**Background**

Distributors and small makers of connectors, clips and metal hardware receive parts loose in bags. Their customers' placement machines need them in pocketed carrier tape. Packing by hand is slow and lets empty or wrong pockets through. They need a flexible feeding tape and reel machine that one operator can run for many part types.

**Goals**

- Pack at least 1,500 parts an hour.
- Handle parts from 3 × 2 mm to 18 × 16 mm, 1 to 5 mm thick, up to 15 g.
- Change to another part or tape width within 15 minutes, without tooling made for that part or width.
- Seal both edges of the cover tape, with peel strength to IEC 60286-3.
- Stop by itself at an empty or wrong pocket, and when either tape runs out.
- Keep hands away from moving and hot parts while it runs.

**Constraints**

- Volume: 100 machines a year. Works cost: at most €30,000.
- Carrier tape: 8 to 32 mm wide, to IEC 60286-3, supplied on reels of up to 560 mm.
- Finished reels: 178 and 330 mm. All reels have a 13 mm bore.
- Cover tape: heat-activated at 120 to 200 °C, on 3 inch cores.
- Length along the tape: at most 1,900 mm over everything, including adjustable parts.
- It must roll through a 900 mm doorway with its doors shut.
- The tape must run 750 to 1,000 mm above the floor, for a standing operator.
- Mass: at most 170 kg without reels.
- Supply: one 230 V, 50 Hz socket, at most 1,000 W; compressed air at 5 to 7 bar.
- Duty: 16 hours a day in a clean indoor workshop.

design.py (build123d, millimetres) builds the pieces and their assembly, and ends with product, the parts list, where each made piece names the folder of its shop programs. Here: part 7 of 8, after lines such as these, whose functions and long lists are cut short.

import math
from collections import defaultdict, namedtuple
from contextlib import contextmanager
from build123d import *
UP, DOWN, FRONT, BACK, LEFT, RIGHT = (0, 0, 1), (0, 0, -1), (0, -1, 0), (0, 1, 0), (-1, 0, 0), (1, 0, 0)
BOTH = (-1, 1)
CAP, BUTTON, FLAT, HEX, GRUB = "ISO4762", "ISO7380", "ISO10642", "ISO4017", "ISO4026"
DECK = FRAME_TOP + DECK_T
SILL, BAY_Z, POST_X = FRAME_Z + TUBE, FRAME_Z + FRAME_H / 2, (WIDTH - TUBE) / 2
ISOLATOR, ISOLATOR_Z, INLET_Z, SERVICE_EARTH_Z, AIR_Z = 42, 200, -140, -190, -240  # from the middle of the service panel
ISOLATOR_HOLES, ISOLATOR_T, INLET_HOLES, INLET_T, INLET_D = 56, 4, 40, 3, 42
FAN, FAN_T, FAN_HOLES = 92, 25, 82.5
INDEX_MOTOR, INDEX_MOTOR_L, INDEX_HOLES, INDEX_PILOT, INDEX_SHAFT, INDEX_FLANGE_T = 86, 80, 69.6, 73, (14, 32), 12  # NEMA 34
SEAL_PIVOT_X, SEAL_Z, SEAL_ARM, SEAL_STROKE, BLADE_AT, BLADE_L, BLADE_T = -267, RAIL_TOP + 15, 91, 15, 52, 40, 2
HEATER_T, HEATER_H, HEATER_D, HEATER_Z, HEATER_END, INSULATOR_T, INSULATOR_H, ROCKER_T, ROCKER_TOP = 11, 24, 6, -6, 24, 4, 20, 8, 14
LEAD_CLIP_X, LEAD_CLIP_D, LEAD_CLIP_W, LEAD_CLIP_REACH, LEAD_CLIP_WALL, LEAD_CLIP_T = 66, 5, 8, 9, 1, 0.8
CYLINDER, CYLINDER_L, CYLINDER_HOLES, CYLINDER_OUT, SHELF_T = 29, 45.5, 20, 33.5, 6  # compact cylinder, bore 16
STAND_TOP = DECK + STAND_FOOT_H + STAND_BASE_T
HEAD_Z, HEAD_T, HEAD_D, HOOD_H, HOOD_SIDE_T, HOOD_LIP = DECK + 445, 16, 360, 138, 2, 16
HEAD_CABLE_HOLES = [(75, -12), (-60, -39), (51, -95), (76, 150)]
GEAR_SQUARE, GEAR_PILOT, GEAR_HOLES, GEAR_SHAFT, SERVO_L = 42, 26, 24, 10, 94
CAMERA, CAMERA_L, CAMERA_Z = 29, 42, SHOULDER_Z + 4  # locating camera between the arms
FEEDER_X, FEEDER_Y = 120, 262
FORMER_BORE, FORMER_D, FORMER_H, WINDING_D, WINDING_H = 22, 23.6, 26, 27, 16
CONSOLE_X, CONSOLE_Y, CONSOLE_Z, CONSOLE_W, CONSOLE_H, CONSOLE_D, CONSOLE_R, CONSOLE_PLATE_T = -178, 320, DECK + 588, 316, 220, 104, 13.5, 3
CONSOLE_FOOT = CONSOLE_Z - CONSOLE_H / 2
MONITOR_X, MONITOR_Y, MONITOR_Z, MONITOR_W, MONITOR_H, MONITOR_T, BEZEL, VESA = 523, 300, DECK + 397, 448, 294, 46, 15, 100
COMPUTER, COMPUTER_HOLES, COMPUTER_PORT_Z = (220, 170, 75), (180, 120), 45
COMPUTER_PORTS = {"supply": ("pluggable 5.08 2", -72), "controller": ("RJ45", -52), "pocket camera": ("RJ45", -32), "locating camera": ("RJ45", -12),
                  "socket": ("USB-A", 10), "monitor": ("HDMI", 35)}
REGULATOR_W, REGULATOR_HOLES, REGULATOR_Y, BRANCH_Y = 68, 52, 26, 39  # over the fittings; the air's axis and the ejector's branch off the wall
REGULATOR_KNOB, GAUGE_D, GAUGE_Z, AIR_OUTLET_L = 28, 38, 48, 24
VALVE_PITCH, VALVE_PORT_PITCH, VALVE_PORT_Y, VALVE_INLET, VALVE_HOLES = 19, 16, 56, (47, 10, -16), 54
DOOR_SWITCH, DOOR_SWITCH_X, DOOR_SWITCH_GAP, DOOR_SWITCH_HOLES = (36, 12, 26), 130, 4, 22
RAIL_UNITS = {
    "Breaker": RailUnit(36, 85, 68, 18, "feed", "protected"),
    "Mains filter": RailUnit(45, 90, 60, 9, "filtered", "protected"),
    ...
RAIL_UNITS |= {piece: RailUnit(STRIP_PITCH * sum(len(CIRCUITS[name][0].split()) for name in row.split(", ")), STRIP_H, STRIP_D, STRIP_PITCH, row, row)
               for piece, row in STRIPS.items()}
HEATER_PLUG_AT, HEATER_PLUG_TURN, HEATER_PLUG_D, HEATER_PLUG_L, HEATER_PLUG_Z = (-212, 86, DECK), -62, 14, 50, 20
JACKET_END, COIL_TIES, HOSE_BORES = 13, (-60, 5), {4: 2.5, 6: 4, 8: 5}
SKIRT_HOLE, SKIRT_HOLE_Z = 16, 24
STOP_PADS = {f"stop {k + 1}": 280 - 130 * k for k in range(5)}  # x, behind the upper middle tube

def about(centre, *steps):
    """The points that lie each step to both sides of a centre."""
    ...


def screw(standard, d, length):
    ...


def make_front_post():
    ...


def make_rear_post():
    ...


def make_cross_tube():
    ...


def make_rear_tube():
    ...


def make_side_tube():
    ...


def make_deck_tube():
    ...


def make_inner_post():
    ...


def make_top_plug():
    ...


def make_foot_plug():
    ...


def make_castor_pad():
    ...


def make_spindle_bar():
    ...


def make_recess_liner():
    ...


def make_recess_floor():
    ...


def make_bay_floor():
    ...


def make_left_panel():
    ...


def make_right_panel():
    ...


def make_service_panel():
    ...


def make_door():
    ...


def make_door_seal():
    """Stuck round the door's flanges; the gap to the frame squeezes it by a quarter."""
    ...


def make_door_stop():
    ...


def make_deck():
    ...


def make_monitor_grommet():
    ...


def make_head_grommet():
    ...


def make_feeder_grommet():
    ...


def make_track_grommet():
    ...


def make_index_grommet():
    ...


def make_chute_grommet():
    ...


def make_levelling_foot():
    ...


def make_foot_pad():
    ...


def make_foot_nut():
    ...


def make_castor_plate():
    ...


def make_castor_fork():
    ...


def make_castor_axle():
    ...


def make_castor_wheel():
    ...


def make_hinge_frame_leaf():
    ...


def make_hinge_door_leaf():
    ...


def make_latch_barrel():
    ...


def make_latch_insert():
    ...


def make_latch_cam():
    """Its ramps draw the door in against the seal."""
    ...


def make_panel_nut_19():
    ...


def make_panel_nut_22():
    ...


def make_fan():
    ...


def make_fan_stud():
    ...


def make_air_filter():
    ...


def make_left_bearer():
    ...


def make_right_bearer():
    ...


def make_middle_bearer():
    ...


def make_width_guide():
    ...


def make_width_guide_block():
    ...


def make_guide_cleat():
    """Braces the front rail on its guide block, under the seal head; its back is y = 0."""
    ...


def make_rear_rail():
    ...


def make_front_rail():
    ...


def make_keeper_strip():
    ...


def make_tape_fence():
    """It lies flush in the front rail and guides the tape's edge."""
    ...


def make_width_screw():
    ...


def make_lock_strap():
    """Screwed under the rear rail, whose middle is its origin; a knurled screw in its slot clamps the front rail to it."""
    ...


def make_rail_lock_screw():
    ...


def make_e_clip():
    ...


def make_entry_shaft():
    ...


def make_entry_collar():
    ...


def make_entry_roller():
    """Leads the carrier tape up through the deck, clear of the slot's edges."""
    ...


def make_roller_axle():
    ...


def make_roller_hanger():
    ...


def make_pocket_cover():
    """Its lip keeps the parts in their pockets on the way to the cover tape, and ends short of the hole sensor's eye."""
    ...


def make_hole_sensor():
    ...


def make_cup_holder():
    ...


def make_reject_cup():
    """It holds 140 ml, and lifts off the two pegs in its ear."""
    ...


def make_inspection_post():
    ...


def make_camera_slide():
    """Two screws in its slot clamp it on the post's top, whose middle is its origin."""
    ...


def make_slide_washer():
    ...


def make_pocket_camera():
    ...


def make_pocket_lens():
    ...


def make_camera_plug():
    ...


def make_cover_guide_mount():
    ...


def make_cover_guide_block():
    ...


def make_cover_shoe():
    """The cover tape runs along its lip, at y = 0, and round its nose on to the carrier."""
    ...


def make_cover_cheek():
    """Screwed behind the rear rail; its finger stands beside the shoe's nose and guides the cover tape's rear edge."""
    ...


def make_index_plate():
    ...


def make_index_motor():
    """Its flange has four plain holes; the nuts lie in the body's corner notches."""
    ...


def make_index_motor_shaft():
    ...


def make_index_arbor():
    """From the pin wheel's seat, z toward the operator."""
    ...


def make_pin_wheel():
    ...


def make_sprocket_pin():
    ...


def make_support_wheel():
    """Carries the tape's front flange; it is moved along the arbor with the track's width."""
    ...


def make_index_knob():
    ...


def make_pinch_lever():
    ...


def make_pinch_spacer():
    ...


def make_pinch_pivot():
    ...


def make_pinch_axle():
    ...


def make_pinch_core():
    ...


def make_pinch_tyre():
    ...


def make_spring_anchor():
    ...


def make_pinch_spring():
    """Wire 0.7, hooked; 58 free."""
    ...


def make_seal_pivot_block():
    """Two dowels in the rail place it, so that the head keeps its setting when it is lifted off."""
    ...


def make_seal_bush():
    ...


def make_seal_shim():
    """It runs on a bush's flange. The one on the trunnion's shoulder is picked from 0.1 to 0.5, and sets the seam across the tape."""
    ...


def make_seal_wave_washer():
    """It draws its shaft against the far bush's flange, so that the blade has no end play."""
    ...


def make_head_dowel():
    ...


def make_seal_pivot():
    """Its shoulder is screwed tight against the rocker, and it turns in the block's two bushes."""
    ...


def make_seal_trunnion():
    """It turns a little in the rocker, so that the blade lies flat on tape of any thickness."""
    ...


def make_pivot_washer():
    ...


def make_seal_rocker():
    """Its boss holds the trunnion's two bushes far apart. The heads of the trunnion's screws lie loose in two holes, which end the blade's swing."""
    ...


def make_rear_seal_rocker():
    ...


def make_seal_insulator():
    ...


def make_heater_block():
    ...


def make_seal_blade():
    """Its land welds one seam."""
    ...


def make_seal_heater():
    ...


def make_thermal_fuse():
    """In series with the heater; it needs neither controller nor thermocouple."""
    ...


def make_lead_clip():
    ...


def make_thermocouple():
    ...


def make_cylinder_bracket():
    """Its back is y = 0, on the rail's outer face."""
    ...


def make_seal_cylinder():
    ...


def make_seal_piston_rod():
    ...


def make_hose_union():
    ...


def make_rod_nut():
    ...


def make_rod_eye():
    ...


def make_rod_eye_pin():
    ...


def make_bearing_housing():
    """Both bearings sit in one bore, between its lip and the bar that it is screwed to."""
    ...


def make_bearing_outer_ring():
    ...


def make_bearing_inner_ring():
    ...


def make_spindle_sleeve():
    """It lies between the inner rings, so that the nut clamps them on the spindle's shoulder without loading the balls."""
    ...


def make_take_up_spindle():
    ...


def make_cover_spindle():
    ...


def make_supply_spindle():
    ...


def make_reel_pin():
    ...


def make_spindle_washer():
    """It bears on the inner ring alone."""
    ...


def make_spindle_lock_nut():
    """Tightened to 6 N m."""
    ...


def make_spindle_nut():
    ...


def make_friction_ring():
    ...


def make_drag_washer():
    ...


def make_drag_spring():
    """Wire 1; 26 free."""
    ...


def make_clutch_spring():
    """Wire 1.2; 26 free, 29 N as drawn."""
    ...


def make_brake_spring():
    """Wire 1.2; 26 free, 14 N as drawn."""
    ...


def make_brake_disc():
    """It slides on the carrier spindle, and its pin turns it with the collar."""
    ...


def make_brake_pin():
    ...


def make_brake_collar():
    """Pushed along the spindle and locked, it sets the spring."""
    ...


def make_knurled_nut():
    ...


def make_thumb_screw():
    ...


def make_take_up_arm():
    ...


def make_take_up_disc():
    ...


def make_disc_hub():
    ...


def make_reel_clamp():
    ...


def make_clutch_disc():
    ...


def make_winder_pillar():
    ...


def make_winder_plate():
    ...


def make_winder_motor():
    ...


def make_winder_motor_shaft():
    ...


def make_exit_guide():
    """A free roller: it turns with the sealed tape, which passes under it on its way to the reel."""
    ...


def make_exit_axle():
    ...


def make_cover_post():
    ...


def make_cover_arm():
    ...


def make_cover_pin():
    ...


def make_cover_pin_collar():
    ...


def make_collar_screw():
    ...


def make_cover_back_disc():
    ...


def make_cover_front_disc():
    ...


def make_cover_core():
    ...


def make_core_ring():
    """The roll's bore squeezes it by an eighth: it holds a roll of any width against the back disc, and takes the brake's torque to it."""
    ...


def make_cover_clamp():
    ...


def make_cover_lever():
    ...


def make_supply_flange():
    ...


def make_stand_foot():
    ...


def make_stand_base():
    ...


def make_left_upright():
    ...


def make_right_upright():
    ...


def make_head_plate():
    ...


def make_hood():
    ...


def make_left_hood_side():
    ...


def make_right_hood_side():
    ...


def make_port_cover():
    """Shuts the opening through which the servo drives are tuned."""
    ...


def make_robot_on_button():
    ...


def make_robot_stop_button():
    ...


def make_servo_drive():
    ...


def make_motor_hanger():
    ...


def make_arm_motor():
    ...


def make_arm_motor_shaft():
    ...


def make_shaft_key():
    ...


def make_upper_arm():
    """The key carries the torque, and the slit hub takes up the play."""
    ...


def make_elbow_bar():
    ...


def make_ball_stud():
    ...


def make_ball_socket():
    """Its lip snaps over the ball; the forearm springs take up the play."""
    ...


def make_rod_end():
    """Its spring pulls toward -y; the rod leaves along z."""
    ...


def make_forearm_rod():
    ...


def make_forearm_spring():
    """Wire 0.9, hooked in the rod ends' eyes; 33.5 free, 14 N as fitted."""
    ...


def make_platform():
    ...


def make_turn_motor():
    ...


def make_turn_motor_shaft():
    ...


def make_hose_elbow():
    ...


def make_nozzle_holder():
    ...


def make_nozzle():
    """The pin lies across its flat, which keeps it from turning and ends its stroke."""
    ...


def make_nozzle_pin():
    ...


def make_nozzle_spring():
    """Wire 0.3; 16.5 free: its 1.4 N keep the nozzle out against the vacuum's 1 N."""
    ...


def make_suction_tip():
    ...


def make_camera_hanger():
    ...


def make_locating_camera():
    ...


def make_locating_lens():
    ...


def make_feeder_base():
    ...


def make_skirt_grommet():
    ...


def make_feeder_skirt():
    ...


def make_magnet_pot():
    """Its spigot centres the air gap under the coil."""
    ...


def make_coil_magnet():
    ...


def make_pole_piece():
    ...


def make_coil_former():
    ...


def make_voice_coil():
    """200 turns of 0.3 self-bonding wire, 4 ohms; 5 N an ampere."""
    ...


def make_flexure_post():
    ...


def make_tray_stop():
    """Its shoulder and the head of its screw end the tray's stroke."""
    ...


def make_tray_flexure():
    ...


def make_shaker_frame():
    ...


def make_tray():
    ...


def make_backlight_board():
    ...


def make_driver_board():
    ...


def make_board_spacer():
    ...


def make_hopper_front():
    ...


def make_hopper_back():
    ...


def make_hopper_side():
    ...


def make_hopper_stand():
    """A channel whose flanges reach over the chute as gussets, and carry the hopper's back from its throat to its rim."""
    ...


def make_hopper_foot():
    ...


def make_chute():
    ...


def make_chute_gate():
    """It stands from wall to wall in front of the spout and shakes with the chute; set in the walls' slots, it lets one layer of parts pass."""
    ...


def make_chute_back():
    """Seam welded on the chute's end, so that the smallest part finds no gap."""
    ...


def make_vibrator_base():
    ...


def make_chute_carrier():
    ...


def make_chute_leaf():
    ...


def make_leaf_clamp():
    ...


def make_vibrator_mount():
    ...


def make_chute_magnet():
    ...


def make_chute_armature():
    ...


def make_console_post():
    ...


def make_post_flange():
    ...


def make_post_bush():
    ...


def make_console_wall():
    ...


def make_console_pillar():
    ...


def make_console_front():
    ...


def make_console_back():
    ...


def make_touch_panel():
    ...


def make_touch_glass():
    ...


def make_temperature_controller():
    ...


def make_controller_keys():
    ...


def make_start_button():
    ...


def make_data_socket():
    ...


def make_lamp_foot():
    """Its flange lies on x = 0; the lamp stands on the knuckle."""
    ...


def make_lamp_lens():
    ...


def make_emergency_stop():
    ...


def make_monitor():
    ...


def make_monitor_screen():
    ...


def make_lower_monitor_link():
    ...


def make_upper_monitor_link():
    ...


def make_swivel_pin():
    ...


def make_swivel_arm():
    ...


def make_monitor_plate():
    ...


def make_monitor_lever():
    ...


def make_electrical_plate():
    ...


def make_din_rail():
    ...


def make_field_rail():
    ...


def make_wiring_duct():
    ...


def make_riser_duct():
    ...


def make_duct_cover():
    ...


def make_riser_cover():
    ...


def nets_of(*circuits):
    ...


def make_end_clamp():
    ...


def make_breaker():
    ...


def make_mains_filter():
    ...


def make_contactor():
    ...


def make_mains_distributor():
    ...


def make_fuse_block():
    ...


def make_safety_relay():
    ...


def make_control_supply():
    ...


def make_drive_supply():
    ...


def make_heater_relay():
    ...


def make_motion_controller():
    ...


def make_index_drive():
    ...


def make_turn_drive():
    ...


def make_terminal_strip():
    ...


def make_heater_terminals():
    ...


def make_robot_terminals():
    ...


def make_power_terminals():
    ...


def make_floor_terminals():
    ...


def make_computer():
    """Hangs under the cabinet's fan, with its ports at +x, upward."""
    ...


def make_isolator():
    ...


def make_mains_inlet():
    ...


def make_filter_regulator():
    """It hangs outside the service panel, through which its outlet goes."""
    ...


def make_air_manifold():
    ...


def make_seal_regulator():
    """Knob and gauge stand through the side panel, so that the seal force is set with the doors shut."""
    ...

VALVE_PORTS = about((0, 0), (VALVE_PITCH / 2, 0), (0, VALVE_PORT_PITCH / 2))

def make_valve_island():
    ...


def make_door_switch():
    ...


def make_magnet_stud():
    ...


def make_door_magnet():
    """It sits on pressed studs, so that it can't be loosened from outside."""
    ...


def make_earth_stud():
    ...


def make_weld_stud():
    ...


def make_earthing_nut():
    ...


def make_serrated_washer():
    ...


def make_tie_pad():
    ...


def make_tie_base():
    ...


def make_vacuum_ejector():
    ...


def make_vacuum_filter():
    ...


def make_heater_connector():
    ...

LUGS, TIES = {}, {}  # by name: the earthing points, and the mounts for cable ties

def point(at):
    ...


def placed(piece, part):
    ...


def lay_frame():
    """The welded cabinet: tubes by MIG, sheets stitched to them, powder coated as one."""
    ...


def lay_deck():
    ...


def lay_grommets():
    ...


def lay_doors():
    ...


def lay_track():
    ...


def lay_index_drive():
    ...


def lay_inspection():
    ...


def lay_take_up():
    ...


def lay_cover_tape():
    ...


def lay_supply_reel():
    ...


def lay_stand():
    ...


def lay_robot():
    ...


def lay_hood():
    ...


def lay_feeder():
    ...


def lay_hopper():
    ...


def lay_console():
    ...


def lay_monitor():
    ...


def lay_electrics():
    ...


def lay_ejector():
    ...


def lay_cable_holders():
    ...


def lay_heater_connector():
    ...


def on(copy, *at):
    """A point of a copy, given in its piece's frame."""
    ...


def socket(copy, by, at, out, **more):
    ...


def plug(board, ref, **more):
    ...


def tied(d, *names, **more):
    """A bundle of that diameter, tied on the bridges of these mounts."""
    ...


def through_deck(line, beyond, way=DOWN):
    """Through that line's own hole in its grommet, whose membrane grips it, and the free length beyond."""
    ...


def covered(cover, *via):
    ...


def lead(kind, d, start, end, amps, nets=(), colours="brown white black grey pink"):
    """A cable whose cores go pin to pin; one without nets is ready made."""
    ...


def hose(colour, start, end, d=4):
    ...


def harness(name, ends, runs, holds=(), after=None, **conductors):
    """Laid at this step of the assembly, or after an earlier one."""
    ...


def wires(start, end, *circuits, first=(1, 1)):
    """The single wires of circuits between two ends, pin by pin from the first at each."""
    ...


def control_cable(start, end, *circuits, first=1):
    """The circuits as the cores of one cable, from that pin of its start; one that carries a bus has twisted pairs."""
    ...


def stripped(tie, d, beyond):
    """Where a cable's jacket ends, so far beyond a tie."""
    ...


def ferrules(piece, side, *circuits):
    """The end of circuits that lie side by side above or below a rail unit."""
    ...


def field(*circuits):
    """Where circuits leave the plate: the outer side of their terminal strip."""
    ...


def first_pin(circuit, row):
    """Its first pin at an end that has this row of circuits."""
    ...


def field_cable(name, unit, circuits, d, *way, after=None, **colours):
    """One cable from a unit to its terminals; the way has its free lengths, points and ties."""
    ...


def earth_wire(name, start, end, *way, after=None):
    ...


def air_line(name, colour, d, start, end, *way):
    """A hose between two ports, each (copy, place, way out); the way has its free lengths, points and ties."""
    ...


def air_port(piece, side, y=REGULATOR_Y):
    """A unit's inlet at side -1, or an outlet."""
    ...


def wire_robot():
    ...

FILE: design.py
def wire_track():
    ends, clips = {"plug": socket("Heater connector-1", "mould", (-HEATER_PLUG_L / 2, 0, HEATER_PLUG_Z), LEFT)}, {}
    for n in (1, 2):
        ends |= {f"{label} {n}": socket(f"{piece}-{n}", "lead", (HEATER_END, 0, 0), RIGHT, row=list(BACK), pitch=1.7) for label, piece in (("heater", "Seal heater"), ("fuse", "Thermal fuse"))}
        clips[f"clip {n}"] = {"by": f"Lead clip-{n}", "at": on(f"Lead clip-{n}", 0, -LEAD_CLIP_REACH, LEAD_CLIP_D / 2 + LEAD_CLIP_WALL), "along": list(LEFT)}
    harness("Seal heaters", ends,
            [*[covered("red sleeve", f"{label} {n}", length, point(Vector(clips[f"clip {n}"]["at"]) + (12, 0, 0)), f"clip {n}")
               for n in (1, 2) for label, length in (("heater", 39), ("fuse", 51))],
             covered("red sleeve", "clip 1", 240, [-222, 140, SEAL_Z + 30], [-197, 200, SEAL_Z + 12], [-200, 196, SEAL_Z - 40], "heater leads"),
             covered("red sleeve", "clip 2", 160, [-216, 180, SEAL_Z + 26], [-198, 190, SEAL_Z + 8], [-200, 186, SEAL_Z - 40], "heater leads"), covered("sleeve", "heater leads", 60, "plug")],
            clips | tied(6.5, "heater leads"),
            wires=[[net, start, end, f"AWG22 {colour} silicone 600 V", 0.35 * (net != "PE")] for n in (1, 2) for net, start, end, colour in (
                (f"LH{n}", f"fuse {n}.1", f"plug.{3 + n}", "red"), (f"LF{n}", f"heater {n}.1", f"fuse {n}.2", "red"),
                ("NK", f"heater {n}.2", f"plug.{n}", "blue"), ("PE", f"heater {n}.3", "plug.3", "green-yellow"))])
    field_cable("Heater supply", socket("Heater connector-1", "lead", (HEATER_PLUG_L / 2, 0, HEATER_PLUG_Z), RIGHT), ["heater return", "heaters"], 6.8,
                235, [-165, 55, DECK + 6], [-130, 120, DECK + 5], "heater cable", 145, *through_deck("heaters", 98), colours="blue grey green-yellow brown black")
    sensors = {f"{name} reed": (socket(f"Seal cylinder-{n}", "lead", (0, CYLINDER / 2, -30), BACK), 3, above, below)
               for n, name, above, below in ((1, "front", 195, 130), (2, "rear", 105, 135))} | {"hole sensor": (socket("Hole sensor-1", "lead", (0, 10, 5), BACK), 3.7, 165, 150)}
    harness("Track sensors", {label: end for name, (unit, *_) in sensors.items() for label, end in ((name, unit), (f"{name} terminals", field(name)))},
            [covered("sleeve", "sensors above", 115, *through_deck("track sensors", 125), "sensors below"),
             *[run for name, (_, _, above, below) in sensors.items() for run in ([name, above, "sensors above"], ["sensors below", below, f"{name} terminals"])]],
            tied(7.4, "sensors above", "sensors below"),
            cables=[lead(f"{len(nets_of(name))}x0.25 cable", d, name, f"{name} terminals", 0.03, nets_of(name)) for name, (_, d, *_) in sensors.items()])
    field_cable("Index motor", socket("Index motor-1", "lead", (20, INDEX_MOTOR_L, -20), BACK), ["index motor"], 6.5, 76, *through_deck("index motor", 100))
    harness("Winder", {"motor": socket("Winder motor-1", "lead", (19, 0, 50), RIGHT), "driver": plug("Driver board", "J6", keyed="coding pins")},
            [["motor", 270, "outer arm", 164.2, "inner arm", 210, [-375, 280, DECK + 60], *through_deck("winder", 250), [-275, 420, DECK - 25], "winder left", 141, "winder right", 210, "driver"]],
            tied(3.5, "outer arm", "inner arm", "winder left", "winder right"),
            cables=[lead("2x0.25 grey cable", 3.5, "motor", "driver", 0.5, ("+WINDER", "WINDER"))])


def wire_feeder():
    outside = [FEEDER_X - 112, FEEDER_Y, STAND_TOP + SKIRT_HOLE_Z]
    coils = {f"coil {n}": socket(f"Voice coil-{n}", "lead", (-x * WINDING_D / 2, 0, WINDING_H - 0.8), (-x, 0, 0), row=list(BACK), pitch=1.5)
             for n, x in enumerate((-1, -1, 1, 1), 1)}
    nets, colours = [f"C{n}{pole}" for n in (1, 2, 3, 4) for pole in "AB"], "white brown green yellow grey pink blue red"
    harness("Tray coils", {**coils, "jacket": stripped("left coils", 5.4, -JACKET_END), "driver": plug("Driver board", "J3", fitted_in_place=True)},
            [*[[f"coil {n}", 110 if x < 0 else 115, on("Feeder base-1", x, y, 24), on("Feeder base-1", x * 0.9, y / 3, 19), "jacket" if x < 0 else "right coils"]
               for n, (x, y, _) in enumerate(about((0, 0), (32, 0), (0, 55)), 1)],
             ["right coils", 53, "jacket", JACKET_END + 0.1, "left coils", 262, outside, *through_deck("tray coils", 138), "driver"]],
            tied(5.4, "left coils", after="@shaker") | tied(2.4, "right coils", after="@shaker"), "@feeder",
            wires=[[net, f"coil {k // 2 + 1}.{k % 2 + 1}", f"jacket.{k + 1}", f"0.14 mm2 {colour}", 1] for k, (net, colour) in enumerate(zip(nets, colours.split()))],
            cables=[lead("8x0.14 cable", 5.4, "jacket", "driver", 1, nets, colours)])
    harness("Backlight", {"light": plug("Backlight board", "J1"), "driver": plug("Driver board", "J5", keyed="coding pins", fitted_in_place=True)},
            [["light", 170, outside, "backlight", 105, *through_deck("backlight", 165), "driver"]], tied(3, "backlight"), "Backlight board-1",
            cables=[lead("2x0.14 cable", 3, "light", "driver", 0.17, ("+LIGHT", "LIGHT"))])
    harness("Chute magnet", {"magnet": socket("Chute magnet-1", "lead", (24, 18, 20), RIGHT), "driver": plug("Driver board", "J4", keyed="coding pins")},
            [["magnet", 92, *through_deck("chute magnet", 152), "chute", 195, "driver"]], tied(3.5, "chute"), "@chute drive",
            cables=[lead("2x0.25 cable", 3.5, "magnet", "driver", 0.6, ("+CHUTE", "CHUTE"))])
    earth_wire("Chute earth", LUGS["chute drive"], LUGS["chute on deck"], 105, after=LUGS["chute on deck"]["on"])


def computer_port(name):
    by, y = COMPUTER_PORTS[name]
    return socket("Computer-1", by, (COMPUTER[0] / 2, y, COMPUTER_PORT_Z), RIGHT, row=list(BACK), keyed="labels")


def wire_monitor():
    field_cable("Monitor supply", socket("Monitor-1", "lead", (-190, 31, -110), BACK), ["monitor"], 6.5,
                175, [300, 375, DECK + 315], [268, 410, DECK + 330], "link", 305, *through_deck("monitor supply", 240), colours="brown blue green-yellow")
    harness("Monitor signal", {"monitor": socket("Monitor-1", "HDMI", (-110, MONITOR_T, 20), BACK), "computer": computer_port("monitor")},
            [["monitor", 530, [375, 470, DECK + 380], *through_deck("monitor signal", 262), "computer"]], after="@monitor",
            cables=[lead("grey HDMI cable", 4, "monitor", "computer", 0.05)])


def wire_bay():
    field_cable("Computer supply", computer_port("supply"), ["computer"], 5.5, 300)
    field_cable("Cabinet fan", socket("Fan-1", "lead", (-FAN / 2, 0, 2), LEFT), ["cabinet fan"], 3.2, 95, "fan", 220)
    field_cable("Valves", socket("Valve island-1", "pluggable 3.81 4", (VALVE_PITCH / 2, 34, 53), UP, row=list(RIGHT)), ["valve supply", "valves"], 5.5, 190, [-345, 425, DECK - 55])
    earth_wire("Plate earth", LUGS["floor to plate"], ferrules("Mains distributor", -1, "main earth"), 220, [0, 400, SILL + 40])
    earth_wire("Deck earth", LUGS["deck"], field("deck earth"), 130)
    air_line("Seal supply", "blue", 6, air_port("Air manifold", 1), air_port("Seal regulator", -1), 62.5)
    air_line("Valve supply", "blue", 6, air_port("Seal regulator", 1), ("Valve island-1", VALVE_INLET, RIGHT), 240, [-378, 325, BAY_Z + 90])
    air_line("Ejector supply", "black", 6, ("Vacuum ejector-1", (-28, 0, -15), BACK), air_port("Air manifold", 1, BRANCH_Y),
             114, *through_deck("ejector air", 192), "ejector air", 440, [-290, 445, BAY_Z + 40])
    ends, runs = {}, [covered("sleeve", "hoses above", 130, *through_deck("seal air", 175), "hoses below")]
    for n, ((x, z, _), above, below) in enumerate(zip(VALVE_PORTS, (190, 195, 120, 130), (260, 255, 260, 255)), 1):
        ends |= {f"union {n}": socket(f"Hose union-{n}", "fitting", (0, 0, 15), UP), f"valve {n}": socket("Valve island-1", "fitting", (x, VALVE_PORT_Y, z), BACK)}
        runs += [[f"union {n}", above, "hoses above"], ["hoses below", below, f"valve {n}"]]
    harness("Seal air", ends, runs, tied(10.2, "hoses above", "hoses below"), cables=[hose("black", f"union {n}", f"valve {n}") for n in (1, 2, 3, 4)])


def wire_head():
    for n, drive_copy, length in ((1, 3, 195), (2, 1, 205), (3, 2, 290)):
        for name, side, by, z, kind, d, amps in (("power", -1, "Micro-Fit 2x3", 62, "screened motor and brake cable", 5.5, 1.5), ("encoder", 1, "CLIK-Mate 6", 38, "screened encoder cable", 4, 0.1)):
            hole_x, hole_y = HEAD_CABLE_HOLES[n - 1]
            harness(f"Arm motor {n} {name}", {"motor": socket(f"Arm motor-{n}", "lead", (4 * side, SERVO_L - 29, GEAR_SQUARE / 2 + 7), UP),
                                              "drive": socket(f"Servo drive-{drive_copy}", by, (-4, -48, z), FRONT, row=list(UP), keyed="labels")},
                    [["motor", length, *[on("Head plate-1", hole_x + 4 * side, hole_y, level) for level in (-2, HEAD_T + 4)], "drive"]], after="Servo drive-3",
                    cables=[lead(kind, d, "motor", "drive", amps)])
    front = {"left fan": ("fan 1", 185), "right fan": ("fan 2", 100), "reset": ("on button", 215), "robot stop": ("stop button", 175)}
    ends = {"power terminals": field("robot supply"), "bus terminals": field("robot bus"), "signal terminals": field(*front), "jacket": stripped("hood front", 5.7, JACKET_END)}
    for n in (1, 2, 3):
        ends[f"power {n}"] = socket(f"Servo drive-{n}", "pluggable 5.08 3", (-4, 34, 86), UP, row=list(BACK))
        ends[f"bus {n}"] = socket(f"Servo drive-{n}", "pluggable 3.81 3", (-4, 9, 86), UP, row=list(BACK))
        ends[f"torque off {n}"] = socket(f"Servo drive-{n}", "pluggable 3.81 4", (-4, -26, 86), UP, row=list(BACK))
    ends["safety relay"] = socket("Safety relay-1", "pluggable 3.81 4", (0, RAIL_UNITS["Safety relay"].depth, 24), BACK, row=list(RIGHT), fitted_in_place=True)
    ends |= {f"fan {n}": socket(f"Fan-{n + 1}", "lead", (36, 0, 0), DOWN, row=list(BACK), pitch=2) for n in (1, 2)}
    ends |= {f"{name} button": socket(f"Robot {name} button-1", "screw", (0, 0, -32), DOWN, row=list(RIGHT), pitch=3.5) for name in ("on", "stop")}
    ends |= {"camera": socket("Locating camera-1", "RJ45", (0, 0, CAMERA_L - 1), UP), "computer": computer_port("locating camera")}
    way_up = [on("Head plate-1", *HEAD_CABLE_HOLES[-1], z) for z in (-8, HEAD_T + 8)]
    harness("Robot head", ends,
            [["power terminals", 162, "head loom"], ["bus terminals", 145, "head loom"], ["signal terminals", 128, "head loom"], ["safety relay", 320, "head loom"],
             ["computer", 288, *through_deck("locating camera", 108, UP), "right foot"],
             covered("braid", "head loom", 127, *through_deck("head loom", 103, UP), "right foot", 110.3, "right middle", 110.3, "right top", 305, [215, 466, HEAD_Z - 60], *way_up, "hood rear"),
             *[["hood rear", length, f"{row} 3", 70, f"{row} 2", 70, f"{row} 1"] for row, length in (("power", 195), ("bus", 120), ("torque off", 120))],
             ["hood rear", 250, "camera"], ["hood rear", 111, "hood front", JACKET_END + 0.1, "jacket"], *[["jacket", length, end] for end, length in front.values()]],
            tied(12.4, "head loom") | tied(14, "right foot", "right middle", "right top", "hood rear") | tied(5.7, "hood front"), "Port cover-1",
            wires=[wire for circuit, (end, _) in front.items() for wire in wires("jacket", end, circuit, first=(first_pin(circuit, list(front)), 1))]
            + [wire for n in (3, 2) for row, circuit in (("power", "robot supply"), ("bus", "robot bus"), ("torque off", "robot torque off"))
               for wire in wires(f"{row} {n}", f"{row} {n - 1}", circuit)],
            cables=[control_cable("power terminals", "power 3", "robot supply"), control_cable("bus terminals", "bus 3", "robot bus"),
                    control_cable("safety relay", "torque off 3", "robot torque off"), control_cable("signal terminals", "jacket", *front), lead("Cat6", 5, "camera", "computer", 0.1)])


def up_post(x, y):
    """Through the console's post, so far off its axis."""
    return [[CONSOLE_X + x, CONSOLE_Y + y, z] for z in (DECK - 20, CONSOLE_FOOT + 10)]


def console_loom(name, row, x, length, **branches):
    """A row of circuits in one cable up the post; a branch has its circuits, its end in the console and its free length."""
    tie, row = name.lower(), row.split(", ")
    cable = control_cable("terminals", "jacket", *row)
    harness(name, {"terminals": field(*row), "jacket": stripped(tie, cable["d"], -JACKET_END)} | {label: end for label, (_, end, _) in branches.items()},
            [["terminals", length, *up_post(x, 0), tie, JACKET_END + 0.1, "jacket"], *[["jacket", free, label] for label, (_, _, free) in branches.items()]],
            tied(cable["d"], tie), "@console front", cables=[cable],
            wires=[wire for label, (circuits, *_) in branches.items() for circuit in circuits
                   for wire in wires("jacket", label, circuit, first=(first_pin(circuit, row), first_pin(circuit, circuits)))])


def wire_console():
    def controller(n, x, y=4):
        return socket(f"Temperature controller-{n}", "screw", (x, y, -72), DOWN, row=list(UP if x else RIGHT), pitch=7)

    harness("Seal sensors", {label: end for n in (1, 2) for label, end in ((f"sensor {n}", socket(f"Thermocouple-{n}", "lead", (-4, 0, 5), LEFT)), (f"input {n}", controller(n, 0, -16)))},
            [*[[f"sensor {n}", length, [-245, y, SEAL_Z + 17], [-275, 175, SEAL_Z + 14], "cover post"] for n, y, length in ((1, 128, 145), (2, 160, 120))],
             covered("sleeve", "cover post", 165, *through_deck("seal sensors", 728), [-230, 312, DECK - 42], *up_post(0, -10), "console sensors"), ["console sensors", 135, "input 1"], ["console sensors", 115, "input 2"]],
            tied(6, "cover post", "console sensors"), "@console front",
            cables=[lead("2x0.14 flex thermocouple cable", 2.8, f"sensor {n}", f"input {n}", 0.01, (f"K{n}P", f"K{n}M"), "green white") for n in (1, 2)])
    console_loom("Console mains", "alarm 1, alarm 2, console earth, controller 1, controller 2", 8, 780, earth=(["console earth"], LUGS["console"], 150),
                 upper=(["controller 1", "alarm 1"], controller(1, 16), 115), lower=(["controller 2", "alarm 2"], controller(2, 16), 55))
    console_loom("Console signals", "relay 1, relay 2", -2, 670, upper=(["relay 1"], controller(1, -16), 150), lower=(["relay 2"], controller(2, -16), 120))
    field_cable("Touch panel", socket("Touch panel-1", "pluggable 3.81 5", (-20, 30, -28), DOWN, row=list(RIGHT)), ["panel supply", "panel bus"], 5.4,
                125, "screen", 655, *up_post(-10, -5)[::-1], after="@console front")
    ends = {"panel": socket("Touch panel-1", "pluggable 3.81 2", (60, 45, -28), DOWN, row=list(RIGHT)), "upper": controller(1, 0, 17), "lower": controller(2, 0, 17)}
    harness("Heat bus", ends, [covered("twisted", "panel", 120, "upper", 80, "lower")], after="@console front",
            wires=[[net, f"{start}.{pin}", f"{end}.{pin}", f"0.25 mm2 {colour}", 0.02] for start, end in (("panel", "upper"), ("upper", "lower"))
                   for pin, (net, colour) in enumerate((("TA", "white"), ("TB", "violet")), 1)])
    field_cable("Lamp", socket("Lamp foot-1", "lead", (0, 0, 0), RIGHT), ["lamp"], 4.3, 145, "lamp", 670, *up_post(-10, 4)[::-1], after="@console front")
    for name in ("front", "back"):
        earth_wire(f"Console {name} earth", LUGS[f"wall to {name}"], LUGS[f"console {name}"], 120, after="@console front")
    field_cable("Start", socket("Start button-1", "screw", (0, 0, -32), DOWN, row=list(RIGHT), pitch=7), ["start"], 3.6, 750, *up_post(4, 10)[::-1], after="@console front")
    field_cable("Emergency stop", socket("Emergency stop-1", "screw", (9, 0, -21), RIGHT, row=list(UP), pitch=3.5), ["stop"], 4.3,
                165, *[part for name in STOP_PADS for part in (130.5, name)][1:], 105)

def wire_data():
    """The computer's cables to the pocket camera, the motion controller and the console's socket, tied together under the deck."""
    ends = {"camera": {**socket("Camera plug-1", "M12 8", (0, 0, 42), UP), "on": "Pocket camera-1", "drawn": "Camera plug-1"}, "camera port": computer_port("pocket camera"),
            "controller": socket("Motion controller-1", "RJ45", (55, RAIL_UNITS["Motion controller"].depth, 20), BACK), "controller port": computer_port("controller"),
            "socket": socket("Data socket-1", "USB-A", (0, 0, -20), DOWN), "socket port": computer_port("socket")}
    harness("Data", ends,
            [["camera", 325, [-25, 260, DECK + 340], "camera cable", 323, *through_deck("pocket camera", 152), "data middle", 111.5, "data right", 325, "camera port"],
             ["controller", 360, "data middle"], ["socket", 810, *up_post(-3, 11)[::-1], "data left", 149, "data middle"],
             ["data right", 325, "controller port"], ["data right", 325, "socket port"]],
            tied(5, "camera cable") | tied(4, "data left") | tied(10, "data middle", "data right"), "@console front",
            cables=[lead("Cat6", 5, "camera", "camera port", 0.2), lead("Cat6", 5, "controller", "controller port", 0.05), lead("USB cable", 4, "socket", "socket port", 0.5)])


def wire_doors():
    switches = [socket(f"Door switch-{n}", "lead", (0, -DOOR_SWITCH[1] / 2, -DOOR_SWITCH[2] / 2), FRONT) for n in (1, 2)]
    field_cable("Right door", switches[0], ["right door"], 4.3, 85, "door rear", 145.5, "door front", 195, after="Door switch-1")
    field_cable("Left door", switches[1], ["left door"], 4.3, 185, [-60, 630, SILL + 10], "sill rear", 110.5, "sill front", 180, [12, 385, SILL + 60], after="Door switch-2")
    for side, hand in zip(BOTH, ("left", "right")):
        earth_wire(f"{hand.capitalize()} door earth", LUGS[f"{hand} side"], LUGS[f"{hand} door"], 320, [side * 335, 640, BAY_Z - 90])
    air_line("Air feed", "blue", 8, ("Filter regulator-1", (0, -AIR_OUTLET_L, 0), FRONT), air_port("Air manifold", -1), 190, "air right", 140.5, "air left", 255, "air rise", 175)
    earth_wire("Inlet earth", socket("Mains inlet-1", "lead", (0, 8, -INLET_D), DOWN), LUGS["frame"], 215)
    earth_wire("Service panel earth", LUGS["service panel"], LUGS["floor to panel"], 165, [70, 660, SILL + 25])
    harness("Mains feed", {"socket": socket("Mains inlet-1", "lead", (0, -6, -INLET_D), DOWN, row=list(RIGHT), pitch=4), "terminals": field("feed"),
                           "switch": socket("Isolator-1", "ferrule", (0, ISOLATOR / 2 - 0.25, -38), BACK, row=list(RIGHT), pitch=9)},
            [["switch", 105, "isolator", 110.5, "inlet", 125, "socket"],
             ["inlet", 320, [35, 650, BAY_Z - 150], "feed rear", 120.5, "feed front", 200, [32, 380, SILL + 62], "terminals"]],
            tied(9, "isolator", "inlet") | tied(6, "feed rear", "feed front"),
            wires=wires("socket", "switch", "inlet"), cables=[control_cable("switch", "terminals", "feed", first=3)])


for stage in (lay_frame, lay_supply_reel, lay_electrics, lay_deck, lay_stand, lay_heater_connector, lay_track, lay_index_drive, lay_inspection, lay_take_up,
              lay_cover_tape, lay_ejector, lay_monitor, lay_feeder, lay_hopper, lay_robot, lay_cable_holders, wire_robot, wire_track, wire_feeder, wire_monitor,
              wire_bay, lay_hood, wire_head, lay_console, wire_console, wire_data, lay_grommets, lay_doors, wire_doors):
    stage()


if __name__ == "__main__":
    assembly = Compound(children=[
        *placed("Front post", make_front_post()),  # Front post
        *placed("Side tube", make_side_tube()),  # Side tube
        *placed("Deck tube", make_deck_tube()),  # Deck tube
        *placed("Rear post", make_rear_post()),  # Rear post
        *placed("Top plug", make_top_plug()),  # Top plug
        *placed("Foot plug", make_foot_plug()),  # Foot plug
        *placed("Left panel", make_left_panel()),  # Left panel
        *placed("Earth stud", make_earth_stud()),  # Earth stud
        *placed("Earthing nut", make_earthing_nut()),  # Earthing nut
        *placed("Cross tube", make_cross_tube()),  # Cross tube
        *placed("Rear tube", make_rear_tube()),  # Rear tube
        *placed("Right panel", make_right_panel()),  # Right panel
        *placed("Inner post", make_inner_post()),  # Inner post
        *placed("Spindle bar", make_spindle_bar()),  # Spindle bar
        *placed("Recess floor", make_recess_floor()),  # Recess floor
        *placed("Bay floor", make_bay_floor()),  # Bay floor
        *placed("Recess liner", make_recess_liner()),  # Recess liner
        *placed("Castor pad", make_castor_pad()),  # Castor pad
        *placed("Castor plate", make_castor_plate()),  # Castor plate
        *placed("Castor fork", make_castor_fork()),  # Castor fork
        *placed("Castor axle", make_castor_axle()),  # Castor axle
        *placed("Castor wheel", make_castor_wheel()),  # Castor wheel
        *placed("Levelling foot", make_levelling_foot()),  # Levelling foot
        *placed("Foot pad", make_foot_pad()),  # Foot pad
        *placed("Foot nut", make_foot_nut()),  # Foot nut
        *placed("Bearing housing", make_bearing_housing()),  # Bearing housing
        *placed("Bearing outer ring", make_bearing_outer_ring()),  # Bearing outer ring
        *placed("Bearing inner ring", make_bearing_inner_ring()),  # Bearing inner ring
        *placed("Spindle sleeve", make_spindle_sleeve()),  # Spindle sleeve
        *placed("Supply spindle", make_supply_spindle()),  # Supply spindle
        *placed("Spindle washer", make_spindle_washer()),  # Spindle washer
        *placed("Spindle lock nut", make_spindle_lock_nut()),  # Spindle lock nut
        *placed("Spindle nut", make_spindle_nut()),  # Spindle nut
        *placed("Friction ring", make_friction_ring()),  # Friction ring
        *placed("Brake disc", make_brake_disc()),  # Brake disc
        *placed("Brake pin", make_brake_pin()),  # Brake pin
        *placed("Brake spring", make_brake_spring()),  # Brake spring
        *placed("Brake collar", make_brake_collar()),  # Brake collar
        *placed("Thumb screw", make_thumb_screw()),  # Thumb screw
        *placed("Supply flange", make_supply_flange()),  # Supply flange
        *placed("Reel pin", make_reel_pin()),  # Reel pin
        *placed("Emergency stop", make_emergency_stop()),  # Emergency stop
        *placed("Panel nut 22", make_panel_nut_22()),  # Panel nut 22
        *placed("Fan stud", make_fan_stud()),  # Fan stud
        *placed("Fan", make_fan()),  # Fan
        *placed("Air filter", make_air_filter()),  # Air filter
        *placed("Seal regulator", make_seal_regulator()),  # Seal regulator
        *placed("Air manifold", make_air_manifold()),  # Air manifold
        *placed("Valve island", make_valve_island()),  # Valve island
        *placed("Electrical plate", make_electrical_plate()),  # Electrical plate
        *placed("Field rail", make_field_rail()),  # Field rail
        *placed("Din rail", make_din_rail()),  # Din rail
        *placed("End clamp", make_end_clamp()),  # End clamp
        *placed("Terminal strip", make_terminal_strip()),  # Terminal strip
        *placed("Heater terminals", make_heater_terminals()),  # Heater terminals
        *placed("Robot terminals", make_robot_terminals()),  # Robot terminals
        *placed("Power terminals", make_power_terminals()),  # Power terminals
        *placed("Index drive", make_index_drive()),  # Index drive
        *placed("Heater relay", make_heater_relay()),  # Heater relay
        *placed("Motion controller", make_motion_controller()),  # Motion controller
        *placed("Turn drive", make_turn_drive()),  # Turn drive
        *placed("Fuse block", make_fuse_block()),  # Fuse block
        *placed("Safety relay", make_safety_relay()),  # Safety relay
        *placed("Breaker", make_breaker()),  # Breaker
        *placed("Mains filter", make_mains_filter()),  # Mains filter
        *placed("Contactor", make_contactor()),  # Contactor
        *placed("Mains distributor", make_mains_distributor()),  # Mains distributor
        *placed("Floor terminals", make_floor_terminals()),  # Floor terminals
        *placed("Control supply", make_control_supply()),  # Control supply
        *placed("Drive supply", make_drive_supply()),  # Drive supply
        *placed("Board spacer", make_board_spacer()),  # Board spacer
        *placed("Driver board", make_driver_board()),  # Driver board
        *placed("Wiring duct", make_wiring_duct()),  # Wiring duct
        *placed("Riser duct", make_riser_duct()),  # Riser duct
        *placed("Duct cover", make_duct_cover()),  # Duct cover
        *placed("Riser cover", make_riser_cover()),  # Riser cover
        *placed("Computer", make_computer()),  # Computer
        *placed("Tie pad", make_tie_pad()),  # Tie pad
        *placed("Deck", make_deck()),  # Deck
        *placed("Serrated washer", make_serrated_washer()),  # Serrated washer
        *placed("Monitor grommet", make_monitor_grommet()),  # Monitor grommet
        *placed("Head grommet", make_head_grommet()),  # Head grommet
        *placed("Feeder grommet", make_feeder_grommet()),  # Feeder grommet
        *placed("Track grommet", make_track_grommet()),  # Track grommet
        *placed("Index grommet", make_index_grommet()),  # Index grommet
        *placed("Chute grommet", make_chute_grommet()),  # Chute grommet
        *placed("Stand foot", make_stand_foot()),  # Stand foot
        *placed("Stand base", make_stand_base()),  # Stand base
        *placed("Left upright", make_left_upright()),  # Left upright
        *placed("Right upright", make_right_upright()),  # Right upright
        *placed("Heater connector", make_heater_connector()),  # Heater connector
        *placed("Left bearer", make_left_bearer()),  # Left bearer
        *placed("Right bearer", make_right_bearer()),  # Right bearer
        *placed("Middle bearer", make_middle_bearer()),  # Middle bearer
        *placed("Tie base", make_tie_base()),  # Tie base
        *placed("Width guide", make_width_guide()),  # Width guide
        *placed("Width guide block", make_width_guide_block()),  # Width guide block
        *placed("Rear rail", make_rear_rail()),  # Rear rail
        *placed("Lock strap", make_lock_strap()),  # Lock strap
        *placed("Cup holder", make_cup_holder()),  # Cup holder
        *placed("Keeper strip", make_keeper_strip()),  # Keeper strip
        *placed("Cover cheek", make_cover_cheek()),  # Cover cheek
        *placed("Hole sensor", make_hole_sensor()),  # Hole sensor
        *placed("Front rail", make_front_rail()),  # Front rail
        *placed("Guide cleat", make_guide_cleat()),  # Guide cleat
        *placed("Rail lock screw", make_rail_lock_screw()),  # Rail lock screw
        *placed("Tape fence", make_tape_fence()),  # Tape fence
        *placed("Pocket cover", make_pocket_cover()),  # Pocket cover
        *placed("Seal pivot block", make_seal_pivot_block()),  # Seal pivot block
        *placed("Head dowel", make_head_dowel()),  # Head dowel
        *placed("Seal bush", make_seal_bush()),  # Seal bush
        *placed("Seal pivot", make_seal_pivot()),  # Seal pivot
        *placed("Seal wave washer", make_seal_wave_washer()),  # Seal wave washer
        *placed("Seal shim", make_seal_shim()),  # Seal shim
        *placed("Seal rocker", make_seal_rocker()),  # Seal rocker
        *placed("Rear seal rocker", make_rear_seal_rocker()),  # Rear seal rocker
        *placed("Pivot washer", make_pivot_washer()),  # Pivot washer
        *placed("Heater block", make_heater_block()),  # Heater block
        *placed("Seal blade", make_seal_blade()),  # Seal blade
        *placed("Seal heater", make_seal_heater()),  # Seal heater
        *placed("Thermal fuse", make_thermal_fuse()),  # Thermal fuse
        *placed("Thermocouple", make_thermocouple()),  # Thermocouple
        *placed("Seal insulator", make_seal_insulator()),  # Seal insulator
        *placed("Seal trunnion", make_seal_trunnion()),  # Seal trunnion
        *placed("Lead clip", make_lead_clip()),  # Lead clip
        *placed("Cylinder bracket", make_cylinder_bracket()),  # Cylinder bracket
        *placed("Seal cylinder", make_seal_cylinder()),  # Seal cylinder
        *placed("Seal piston rod", make_seal_piston_rod()),  # Seal piston rod
        *placed("Hose union", make_hose_union()),  # Hose union
        *placed("Rod nut", make_rod_nut()),  # Rod nut
        *placed("Rod eye", make_rod_eye()),  # Rod eye
        *placed("Rod eye pin", make_rod_eye_pin()),  # Rod eye pin
        *placed("Cover guide block", make_cover_guide_block()),  # Cover guide block
        *placed("Cover shoe", make_cover_shoe()),  # Cover shoe
        *placed("Cover guide mount", make_cover_guide_mount()),  # Cover guide mount
        *placed("Width screw", make_width_screw()),  # Width screw
        *placed("E clip", make_e_clip()),  # E clip
        *placed("Entry shaft", make_entry_shaft()),  # Entry shaft
        *placed("Entry collar", make_entry_collar()),  # Entry collar
        *placed("Roller hanger", make_roller_hanger()),  # Roller hanger
        *placed("Entry roller", make_entry_roller()),  # Entry roller
        *placed("Roller axle", make_roller_axle()),  # Roller axle
        *placed("Index plate", make_index_plate()),  # Index plate
        *placed("Index motor", make_index_motor()),  # Index motor
        *placed("Index motor shaft", make_index_motor_shaft()),  # Index motor shaft
        *placed("Index arbor", make_index_arbor()),  # Index arbor
        *placed("Pin wheel", make_pin_wheel()),  # Pin wheel
        *placed("Sprocket pin", make_sprocket_pin()),  # Sprocket pin
        *placed("Support wheel", make_support_wheel()),  # Support wheel
        *placed("Index knob", make_index_knob()),  # Index knob
        *placed("Spring anchor", make_spring_anchor()),  # Spring anchor
        *placed("Pinch spacer", make_pinch_spacer()),  # Pinch spacer
        *placed("Pinch lever", make_pinch_lever()),  # Pinch lever
        *placed("Pinch core", make_pinch_core()),  # Pinch core
        *placed("Pinch tyre", make_pinch_tyre()),  # Pinch tyre
        *placed("Pinch axle", make_pinch_axle()),  # Pinch axle
        *placed("Pinch pivot", make_pinch_pivot()),  # Pinch pivot
        *placed("Pinch spring", make_pinch_spring()),  # Pinch spring
        *placed("Inspection post", make_inspection_post()),  # Inspection post
        *placed("Camera slide", make_camera_slide()),  # Camera slide
        *placed("Pocket camera", make_pocket_camera()),  # Pocket camera
        *placed("Slide washer", make_slide_washer()),  # Slide washer
        *placed("Pocket lens", make_pocket_lens()),  # Pocket lens
        *placed("Camera plug", make_camera_plug()),  # Camera plug
        *placed("Take up arm", make_take_up_arm()),  # Take up arm
        *placed("Exit guide", make_exit_guide()),  # Exit guide
        *placed("Exit axle", make_exit_axle()),  # Exit axle
        *placed("Take up spindle", make_take_up_spindle()),  # Take up spindle
        *placed("Knurled nut", make_knurled_nut()),  # Knurled nut
        *placed("Clutch spring", make_clutch_spring()),  # Clutch spring
        *placed("Drag washer", make_drag_washer()),  # Drag washer
        *placed("Winder pillar", make_winder_pillar()),  # Winder pillar
        *placed("Winder plate", make_winder_plate()),  # Winder plate
        *placed("Winder motor", make_winder_motor()),  # Winder motor
        *placed("Winder motor shaft", make_winder_motor_shaft()),  # Winder motor shaft
        *placed("Clutch disc", make_clutch_disc()),  # Clutch disc
        *placed("Disc hub", make_disc_hub()),  # Disc hub
        *placed("Take up disc", make_take_up_disc()),  # Take up disc
        *placed("Reel clamp", make_reel_clamp()),  # Reel clamp
        *placed("Cover post", make_cover_post()),  # Cover post
        *placed("Cover arm", make_cover_arm()),  # Cover arm
        *placed("Cover pin", make_cover_pin()),  # Cover pin
        *placed("Cover pin collar", make_cover_pin_collar()),  # Cover pin collar
        *placed("Collar screw", make_collar_screw()),  # Collar screw
        *placed("Cover spindle", make_cover_spindle()),  # Cover spindle
        *placed("Drag spring", make_drag_spring()),  # Drag spring
        *placed("Cover back disc", make_cover_back_disc()),  # Cover back disc
        *placed("Cover core", make_cover_core()),  # Cover core
        *placed("Core ring", make_core_ring()),  # Core ring
        *placed("Cover clamp", make_cover_clamp()),  # Cover clamp
        *placed("Cover front disc", make_cover_front_disc()),  # Cover front disc
        *placed("Cover lever", make_cover_lever()),  # Cover lever
        *placed("Vacuum ejector", make_vacuum_ejector()),  # Vacuum ejector
        *placed("Lower monitor link", make_lower_monitor_link()),  # Lower monitor link
        *placed("Upper monitor link", make_upper_monitor_link()),  # Upper monitor link
        *placed("Monitor lever", make_monitor_lever()),  # Monitor lever
        *placed("Monitor", make_monitor()),  # Monitor
        *placed("Monitor screen", make_monitor_screen()),  # Monitor screen
        *placed("Monitor plate", make_monitor_plate()),  # Monitor plate
        *placed("Swivel arm", make_swivel_arm()),  # Swivel arm
        *placed("Swivel pin", make_swivel_pin()),  # Swivel pin
        *placed("Feeder base", make_feeder_base()),  # Feeder base
        *placed("Magnet pot", make_magnet_pot()),  # Magnet pot
        *placed("Coil magnet", make_coil_magnet()),  # Coil magnet
        *placed("Pole piece", make_pole_piece()),  # Pole piece
        *placed("Flexure post", make_flexure_post()),  # Flexure post
        *placed("Tray stop", make_tray_stop()),  # Tray stop
        *placed("Shaker frame", make_shaker_frame()),  # Shaker frame
        *placed("Coil former", make_coil_former()),  # Coil former
        *placed("Voice coil", make_voice_coil()),  # Voice coil
        *placed("Tray flexure", make_tray_flexure()),  # Tray flexure
        *placed("Feeder skirt", make_feeder_skirt()),  # Feeder skirt
        *placed("Skirt grommet", make_skirt_grommet()),  # Skirt grommet
        *placed("Backlight board", make_backlight_board()),  # Backlight board
        *placed("Tray", make_tray()),  # Tray
        *placed("Reject cup", make_reject_cup()),  # Reject cup
        *placed("Vibrator mount", make_vibrator_mount()),  # Vibrator mount
        *placed("Vibrator base", make_vibrator_base()),  # Vibrator base
        *placed("Chute magnet", make_chute_magnet()),  # Chute magnet
        *placed("Chute carrier", make_chute_carrier()),  # Chute carrier
        *placed("Chute armature", make_chute_armature()),  # Chute armature
        *placed("Chute leaf", make_chute_leaf()),  # Chute leaf
        *placed("Leaf clamp", make_leaf_clamp()),  # Leaf clamp
        *placed("Chute", make_chute()),  # Chute
        *placed("Chute back", make_chute_back()),  # Chute back
        *placed("Chute gate", make_chute_gate()),  # Chute gate
        *placed("Hopper stand", make_hopper_stand()),  # Hopper stand
        *placed("Hopper foot", make_hopper_foot()),  # Hopper foot
        *placed("Hopper back", make_hopper_back()),  # Hopper back
        *placed("Hopper side", make_hopper_side()),  # Hopper side
        *placed("Hopper front", make_hopper_front()),  # Hopper front
        *placed("Head plate", make_head_plate()),  # Head plate
        *placed("Camera hanger", make_camera_hanger()),  # Camera hanger
        *placed("Locating camera", make_locating_camera()),  # Locating camera
        *placed("Locating lens", make_locating_lens()),  # Locating lens
        *placed("Motor hanger", make_motor_hanger()),  # Motor hanger
        *placed("Arm motor", make_arm_motor()),  # Arm motor
        *placed("Arm motor shaft", make_arm_motor_shaft()),  # Arm motor shaft
        *placed("Shaft key", make_shaft_key()),  # Shaft key
        *placed("Upper arm", make_upper_arm()),  # Upper arm
        *placed("Elbow bar", make_elbow_bar()),  # Elbow bar
        *placed("Ball stud", make_ball_stud()),  # Ball stud
        *placed("Platform", make_platform()),  # Platform
        *placed("Turn motor", make_turn_motor()),  # Turn motor
        *placed("Turn motor shaft", make_turn_motor_shaft()),  # Turn motor shaft
        *placed("Hose elbow", make_hose_elbow()),  # Hose elbow
        *placed("Nozzle holder", make_nozzle_holder()),  # Nozzle holder
        *placed("Nozzle", make_nozzle()),  # Nozzle
        *placed("Nozzle pin", make_nozzle_pin()),  # Nozzle pin
        *placed("Suction tip", make_suction_tip()),  # Suction tip
        *placed("Nozzle spring", make_nozzle_spring()),  # Nozzle spring
        *placed("Forearm rod", make_forearm_rod()),  # Forearm rod
        *placed("Rod end", make_rod_end()),  # Rod end
        *placed("Ball socket", make_ball_socket()),  # Ball socket
        *placed("Forearm spring", make_forearm_spring()),  # Forearm spring
        *placed("Vacuum filter", make_vacuum_filter()),  # Vacuum filter
        *placed("Left hood side", make_left_hood_side()),  # Left hood side
        *placed("Right hood side", make_right_hood_side()),  # Right hood side
        *placed("Servo drive", make_servo_drive()),  # Servo drive
        *placed("Port cover", make_port_cover()),  # Port cover
        *placed("Hood", make_hood()),  # Hood
        *placed("Robot on button", make_robot_on_button()),  # Robot on button
        *placed("Panel nut 19", make_panel_nut_19()),  # Panel nut 19
        *placed("Robot stop button", make_robot_stop_button()),  # Robot stop button
        *placed("Post flange", make_post_flange()),  # Post flange
        *placed("Console post", make_console_post()),  # Console post
        *placed("Post bush", make_post_bush()),  # Post bush
        *placed("Console wall", make_console_wall()),  # Console wall
        *placed("Console pillar", make_console_pillar()),  # Console pillar
        *placed("Lamp foot", make_lamp_foot()),  # Lamp foot
        *placed("Lamp lens", make_lamp_lens()),  # Lamp lens
        *placed("Data socket", make_data_socket()),  # Data socket
        *placed("Console front", make_console_front()),  # Console front
        *placed("Weld stud", make_weld_stud()),  # Weld stud
        *placed("Touch panel", make_touch_panel()),  # Touch panel
        *placed("Touch glass", make_touch_glass()),  # Touch glass
        *placed("Temperature controller", make_temperature_controller()),  # Temperature controller
        *placed("Controller keys", make_controller_keys()),  # Controller keys
        *placed("Start button", make_start_button()),  # Start button
        *placed("Console back", make_console_back()),  # Console back
        *placed("Door switch", make_door_switch()),  # Door switch
        *placed("Door stop", make_door_stop()),  # Door stop
        *placed("Door", make_door()),  # Door
        *placed("Door seal", make_door_seal()),  # Door seal
        *placed("Hinge frame leaf", make_hinge_frame_leaf()),  # Hinge frame leaf
        *placed("Hinge door leaf", make_hinge_door_leaf()),  # Hinge door leaf
        *placed("Magnet stud", make_magnet_stud()),  # Magnet stud
        *placed("Door magnet", make_door_magnet()),  # Door magnet
        *placed("Latch barrel", make_latch_barrel()),  # Latch barrel
        *placed("Latch insert", make_latch_insert()),  # Latch insert
        *placed("Latch cam", make_latch_cam()),  # Latch cam
        *placed("Service panel", make_service_panel()),  # Service panel
        *placed("Isolator", make_isolator()),  # Isolator
        *placed("Mains inlet", make_mains_inlet()),  # Mains inlet
        *placed("Filter regulator", make_filter_regulator()),  # Filter regulator
        *placed("Button screw M3x6", screw(BUTTON, 3, 6)),  # Button screw M3x6
        *placed("Button screw M3x8", screw(BUTTON, 3, 8)),  # Button screw M3x8
        *placed("Button screw M3x10", screw(BUTTON, 3, 10)),  # Button screw M3x10
        *placed("Button screw M4x6", screw(BUTTON, 4, 6)),  # Button screw M4x6
        *placed("Button screw M4x8", screw(BUTTON, 4, 8)),  # Button screw M4x8
        *placed("Button screw M4x10", screw(BUTTON, 4, 10)),  # Button screw M4x10
        *placed("Button screw M4x12", screw(BUTTON, 4, 12)),  # Button screw M4x12
        *placed("Button screw M4x16", screw(BUTTON, 4, 16)),  # Button screw M4x16
        *placed("Button screw M4x25", screw(BUTTON, 4, 25)),  # Button screw M4x25
        *placed("Button screw M4x30", screw(BUTTON, 4, 30)),  # Button screw M4x30
        *placed("Button screw M5x8", screw(BUTTON, 5, 8)),  # Button screw M5x8
        *placed("Button screw M5x12", screw(BUTTON, 5, 12)),  # Button screw M5x12
        *placed("Cap screw M2.5x12", screw(CAP, 2.5, 12)),  # Cap screw M2.5x12
        *placed("Cap screw M3x8", screw(CAP, 3, 8)),  # Cap screw M3x8
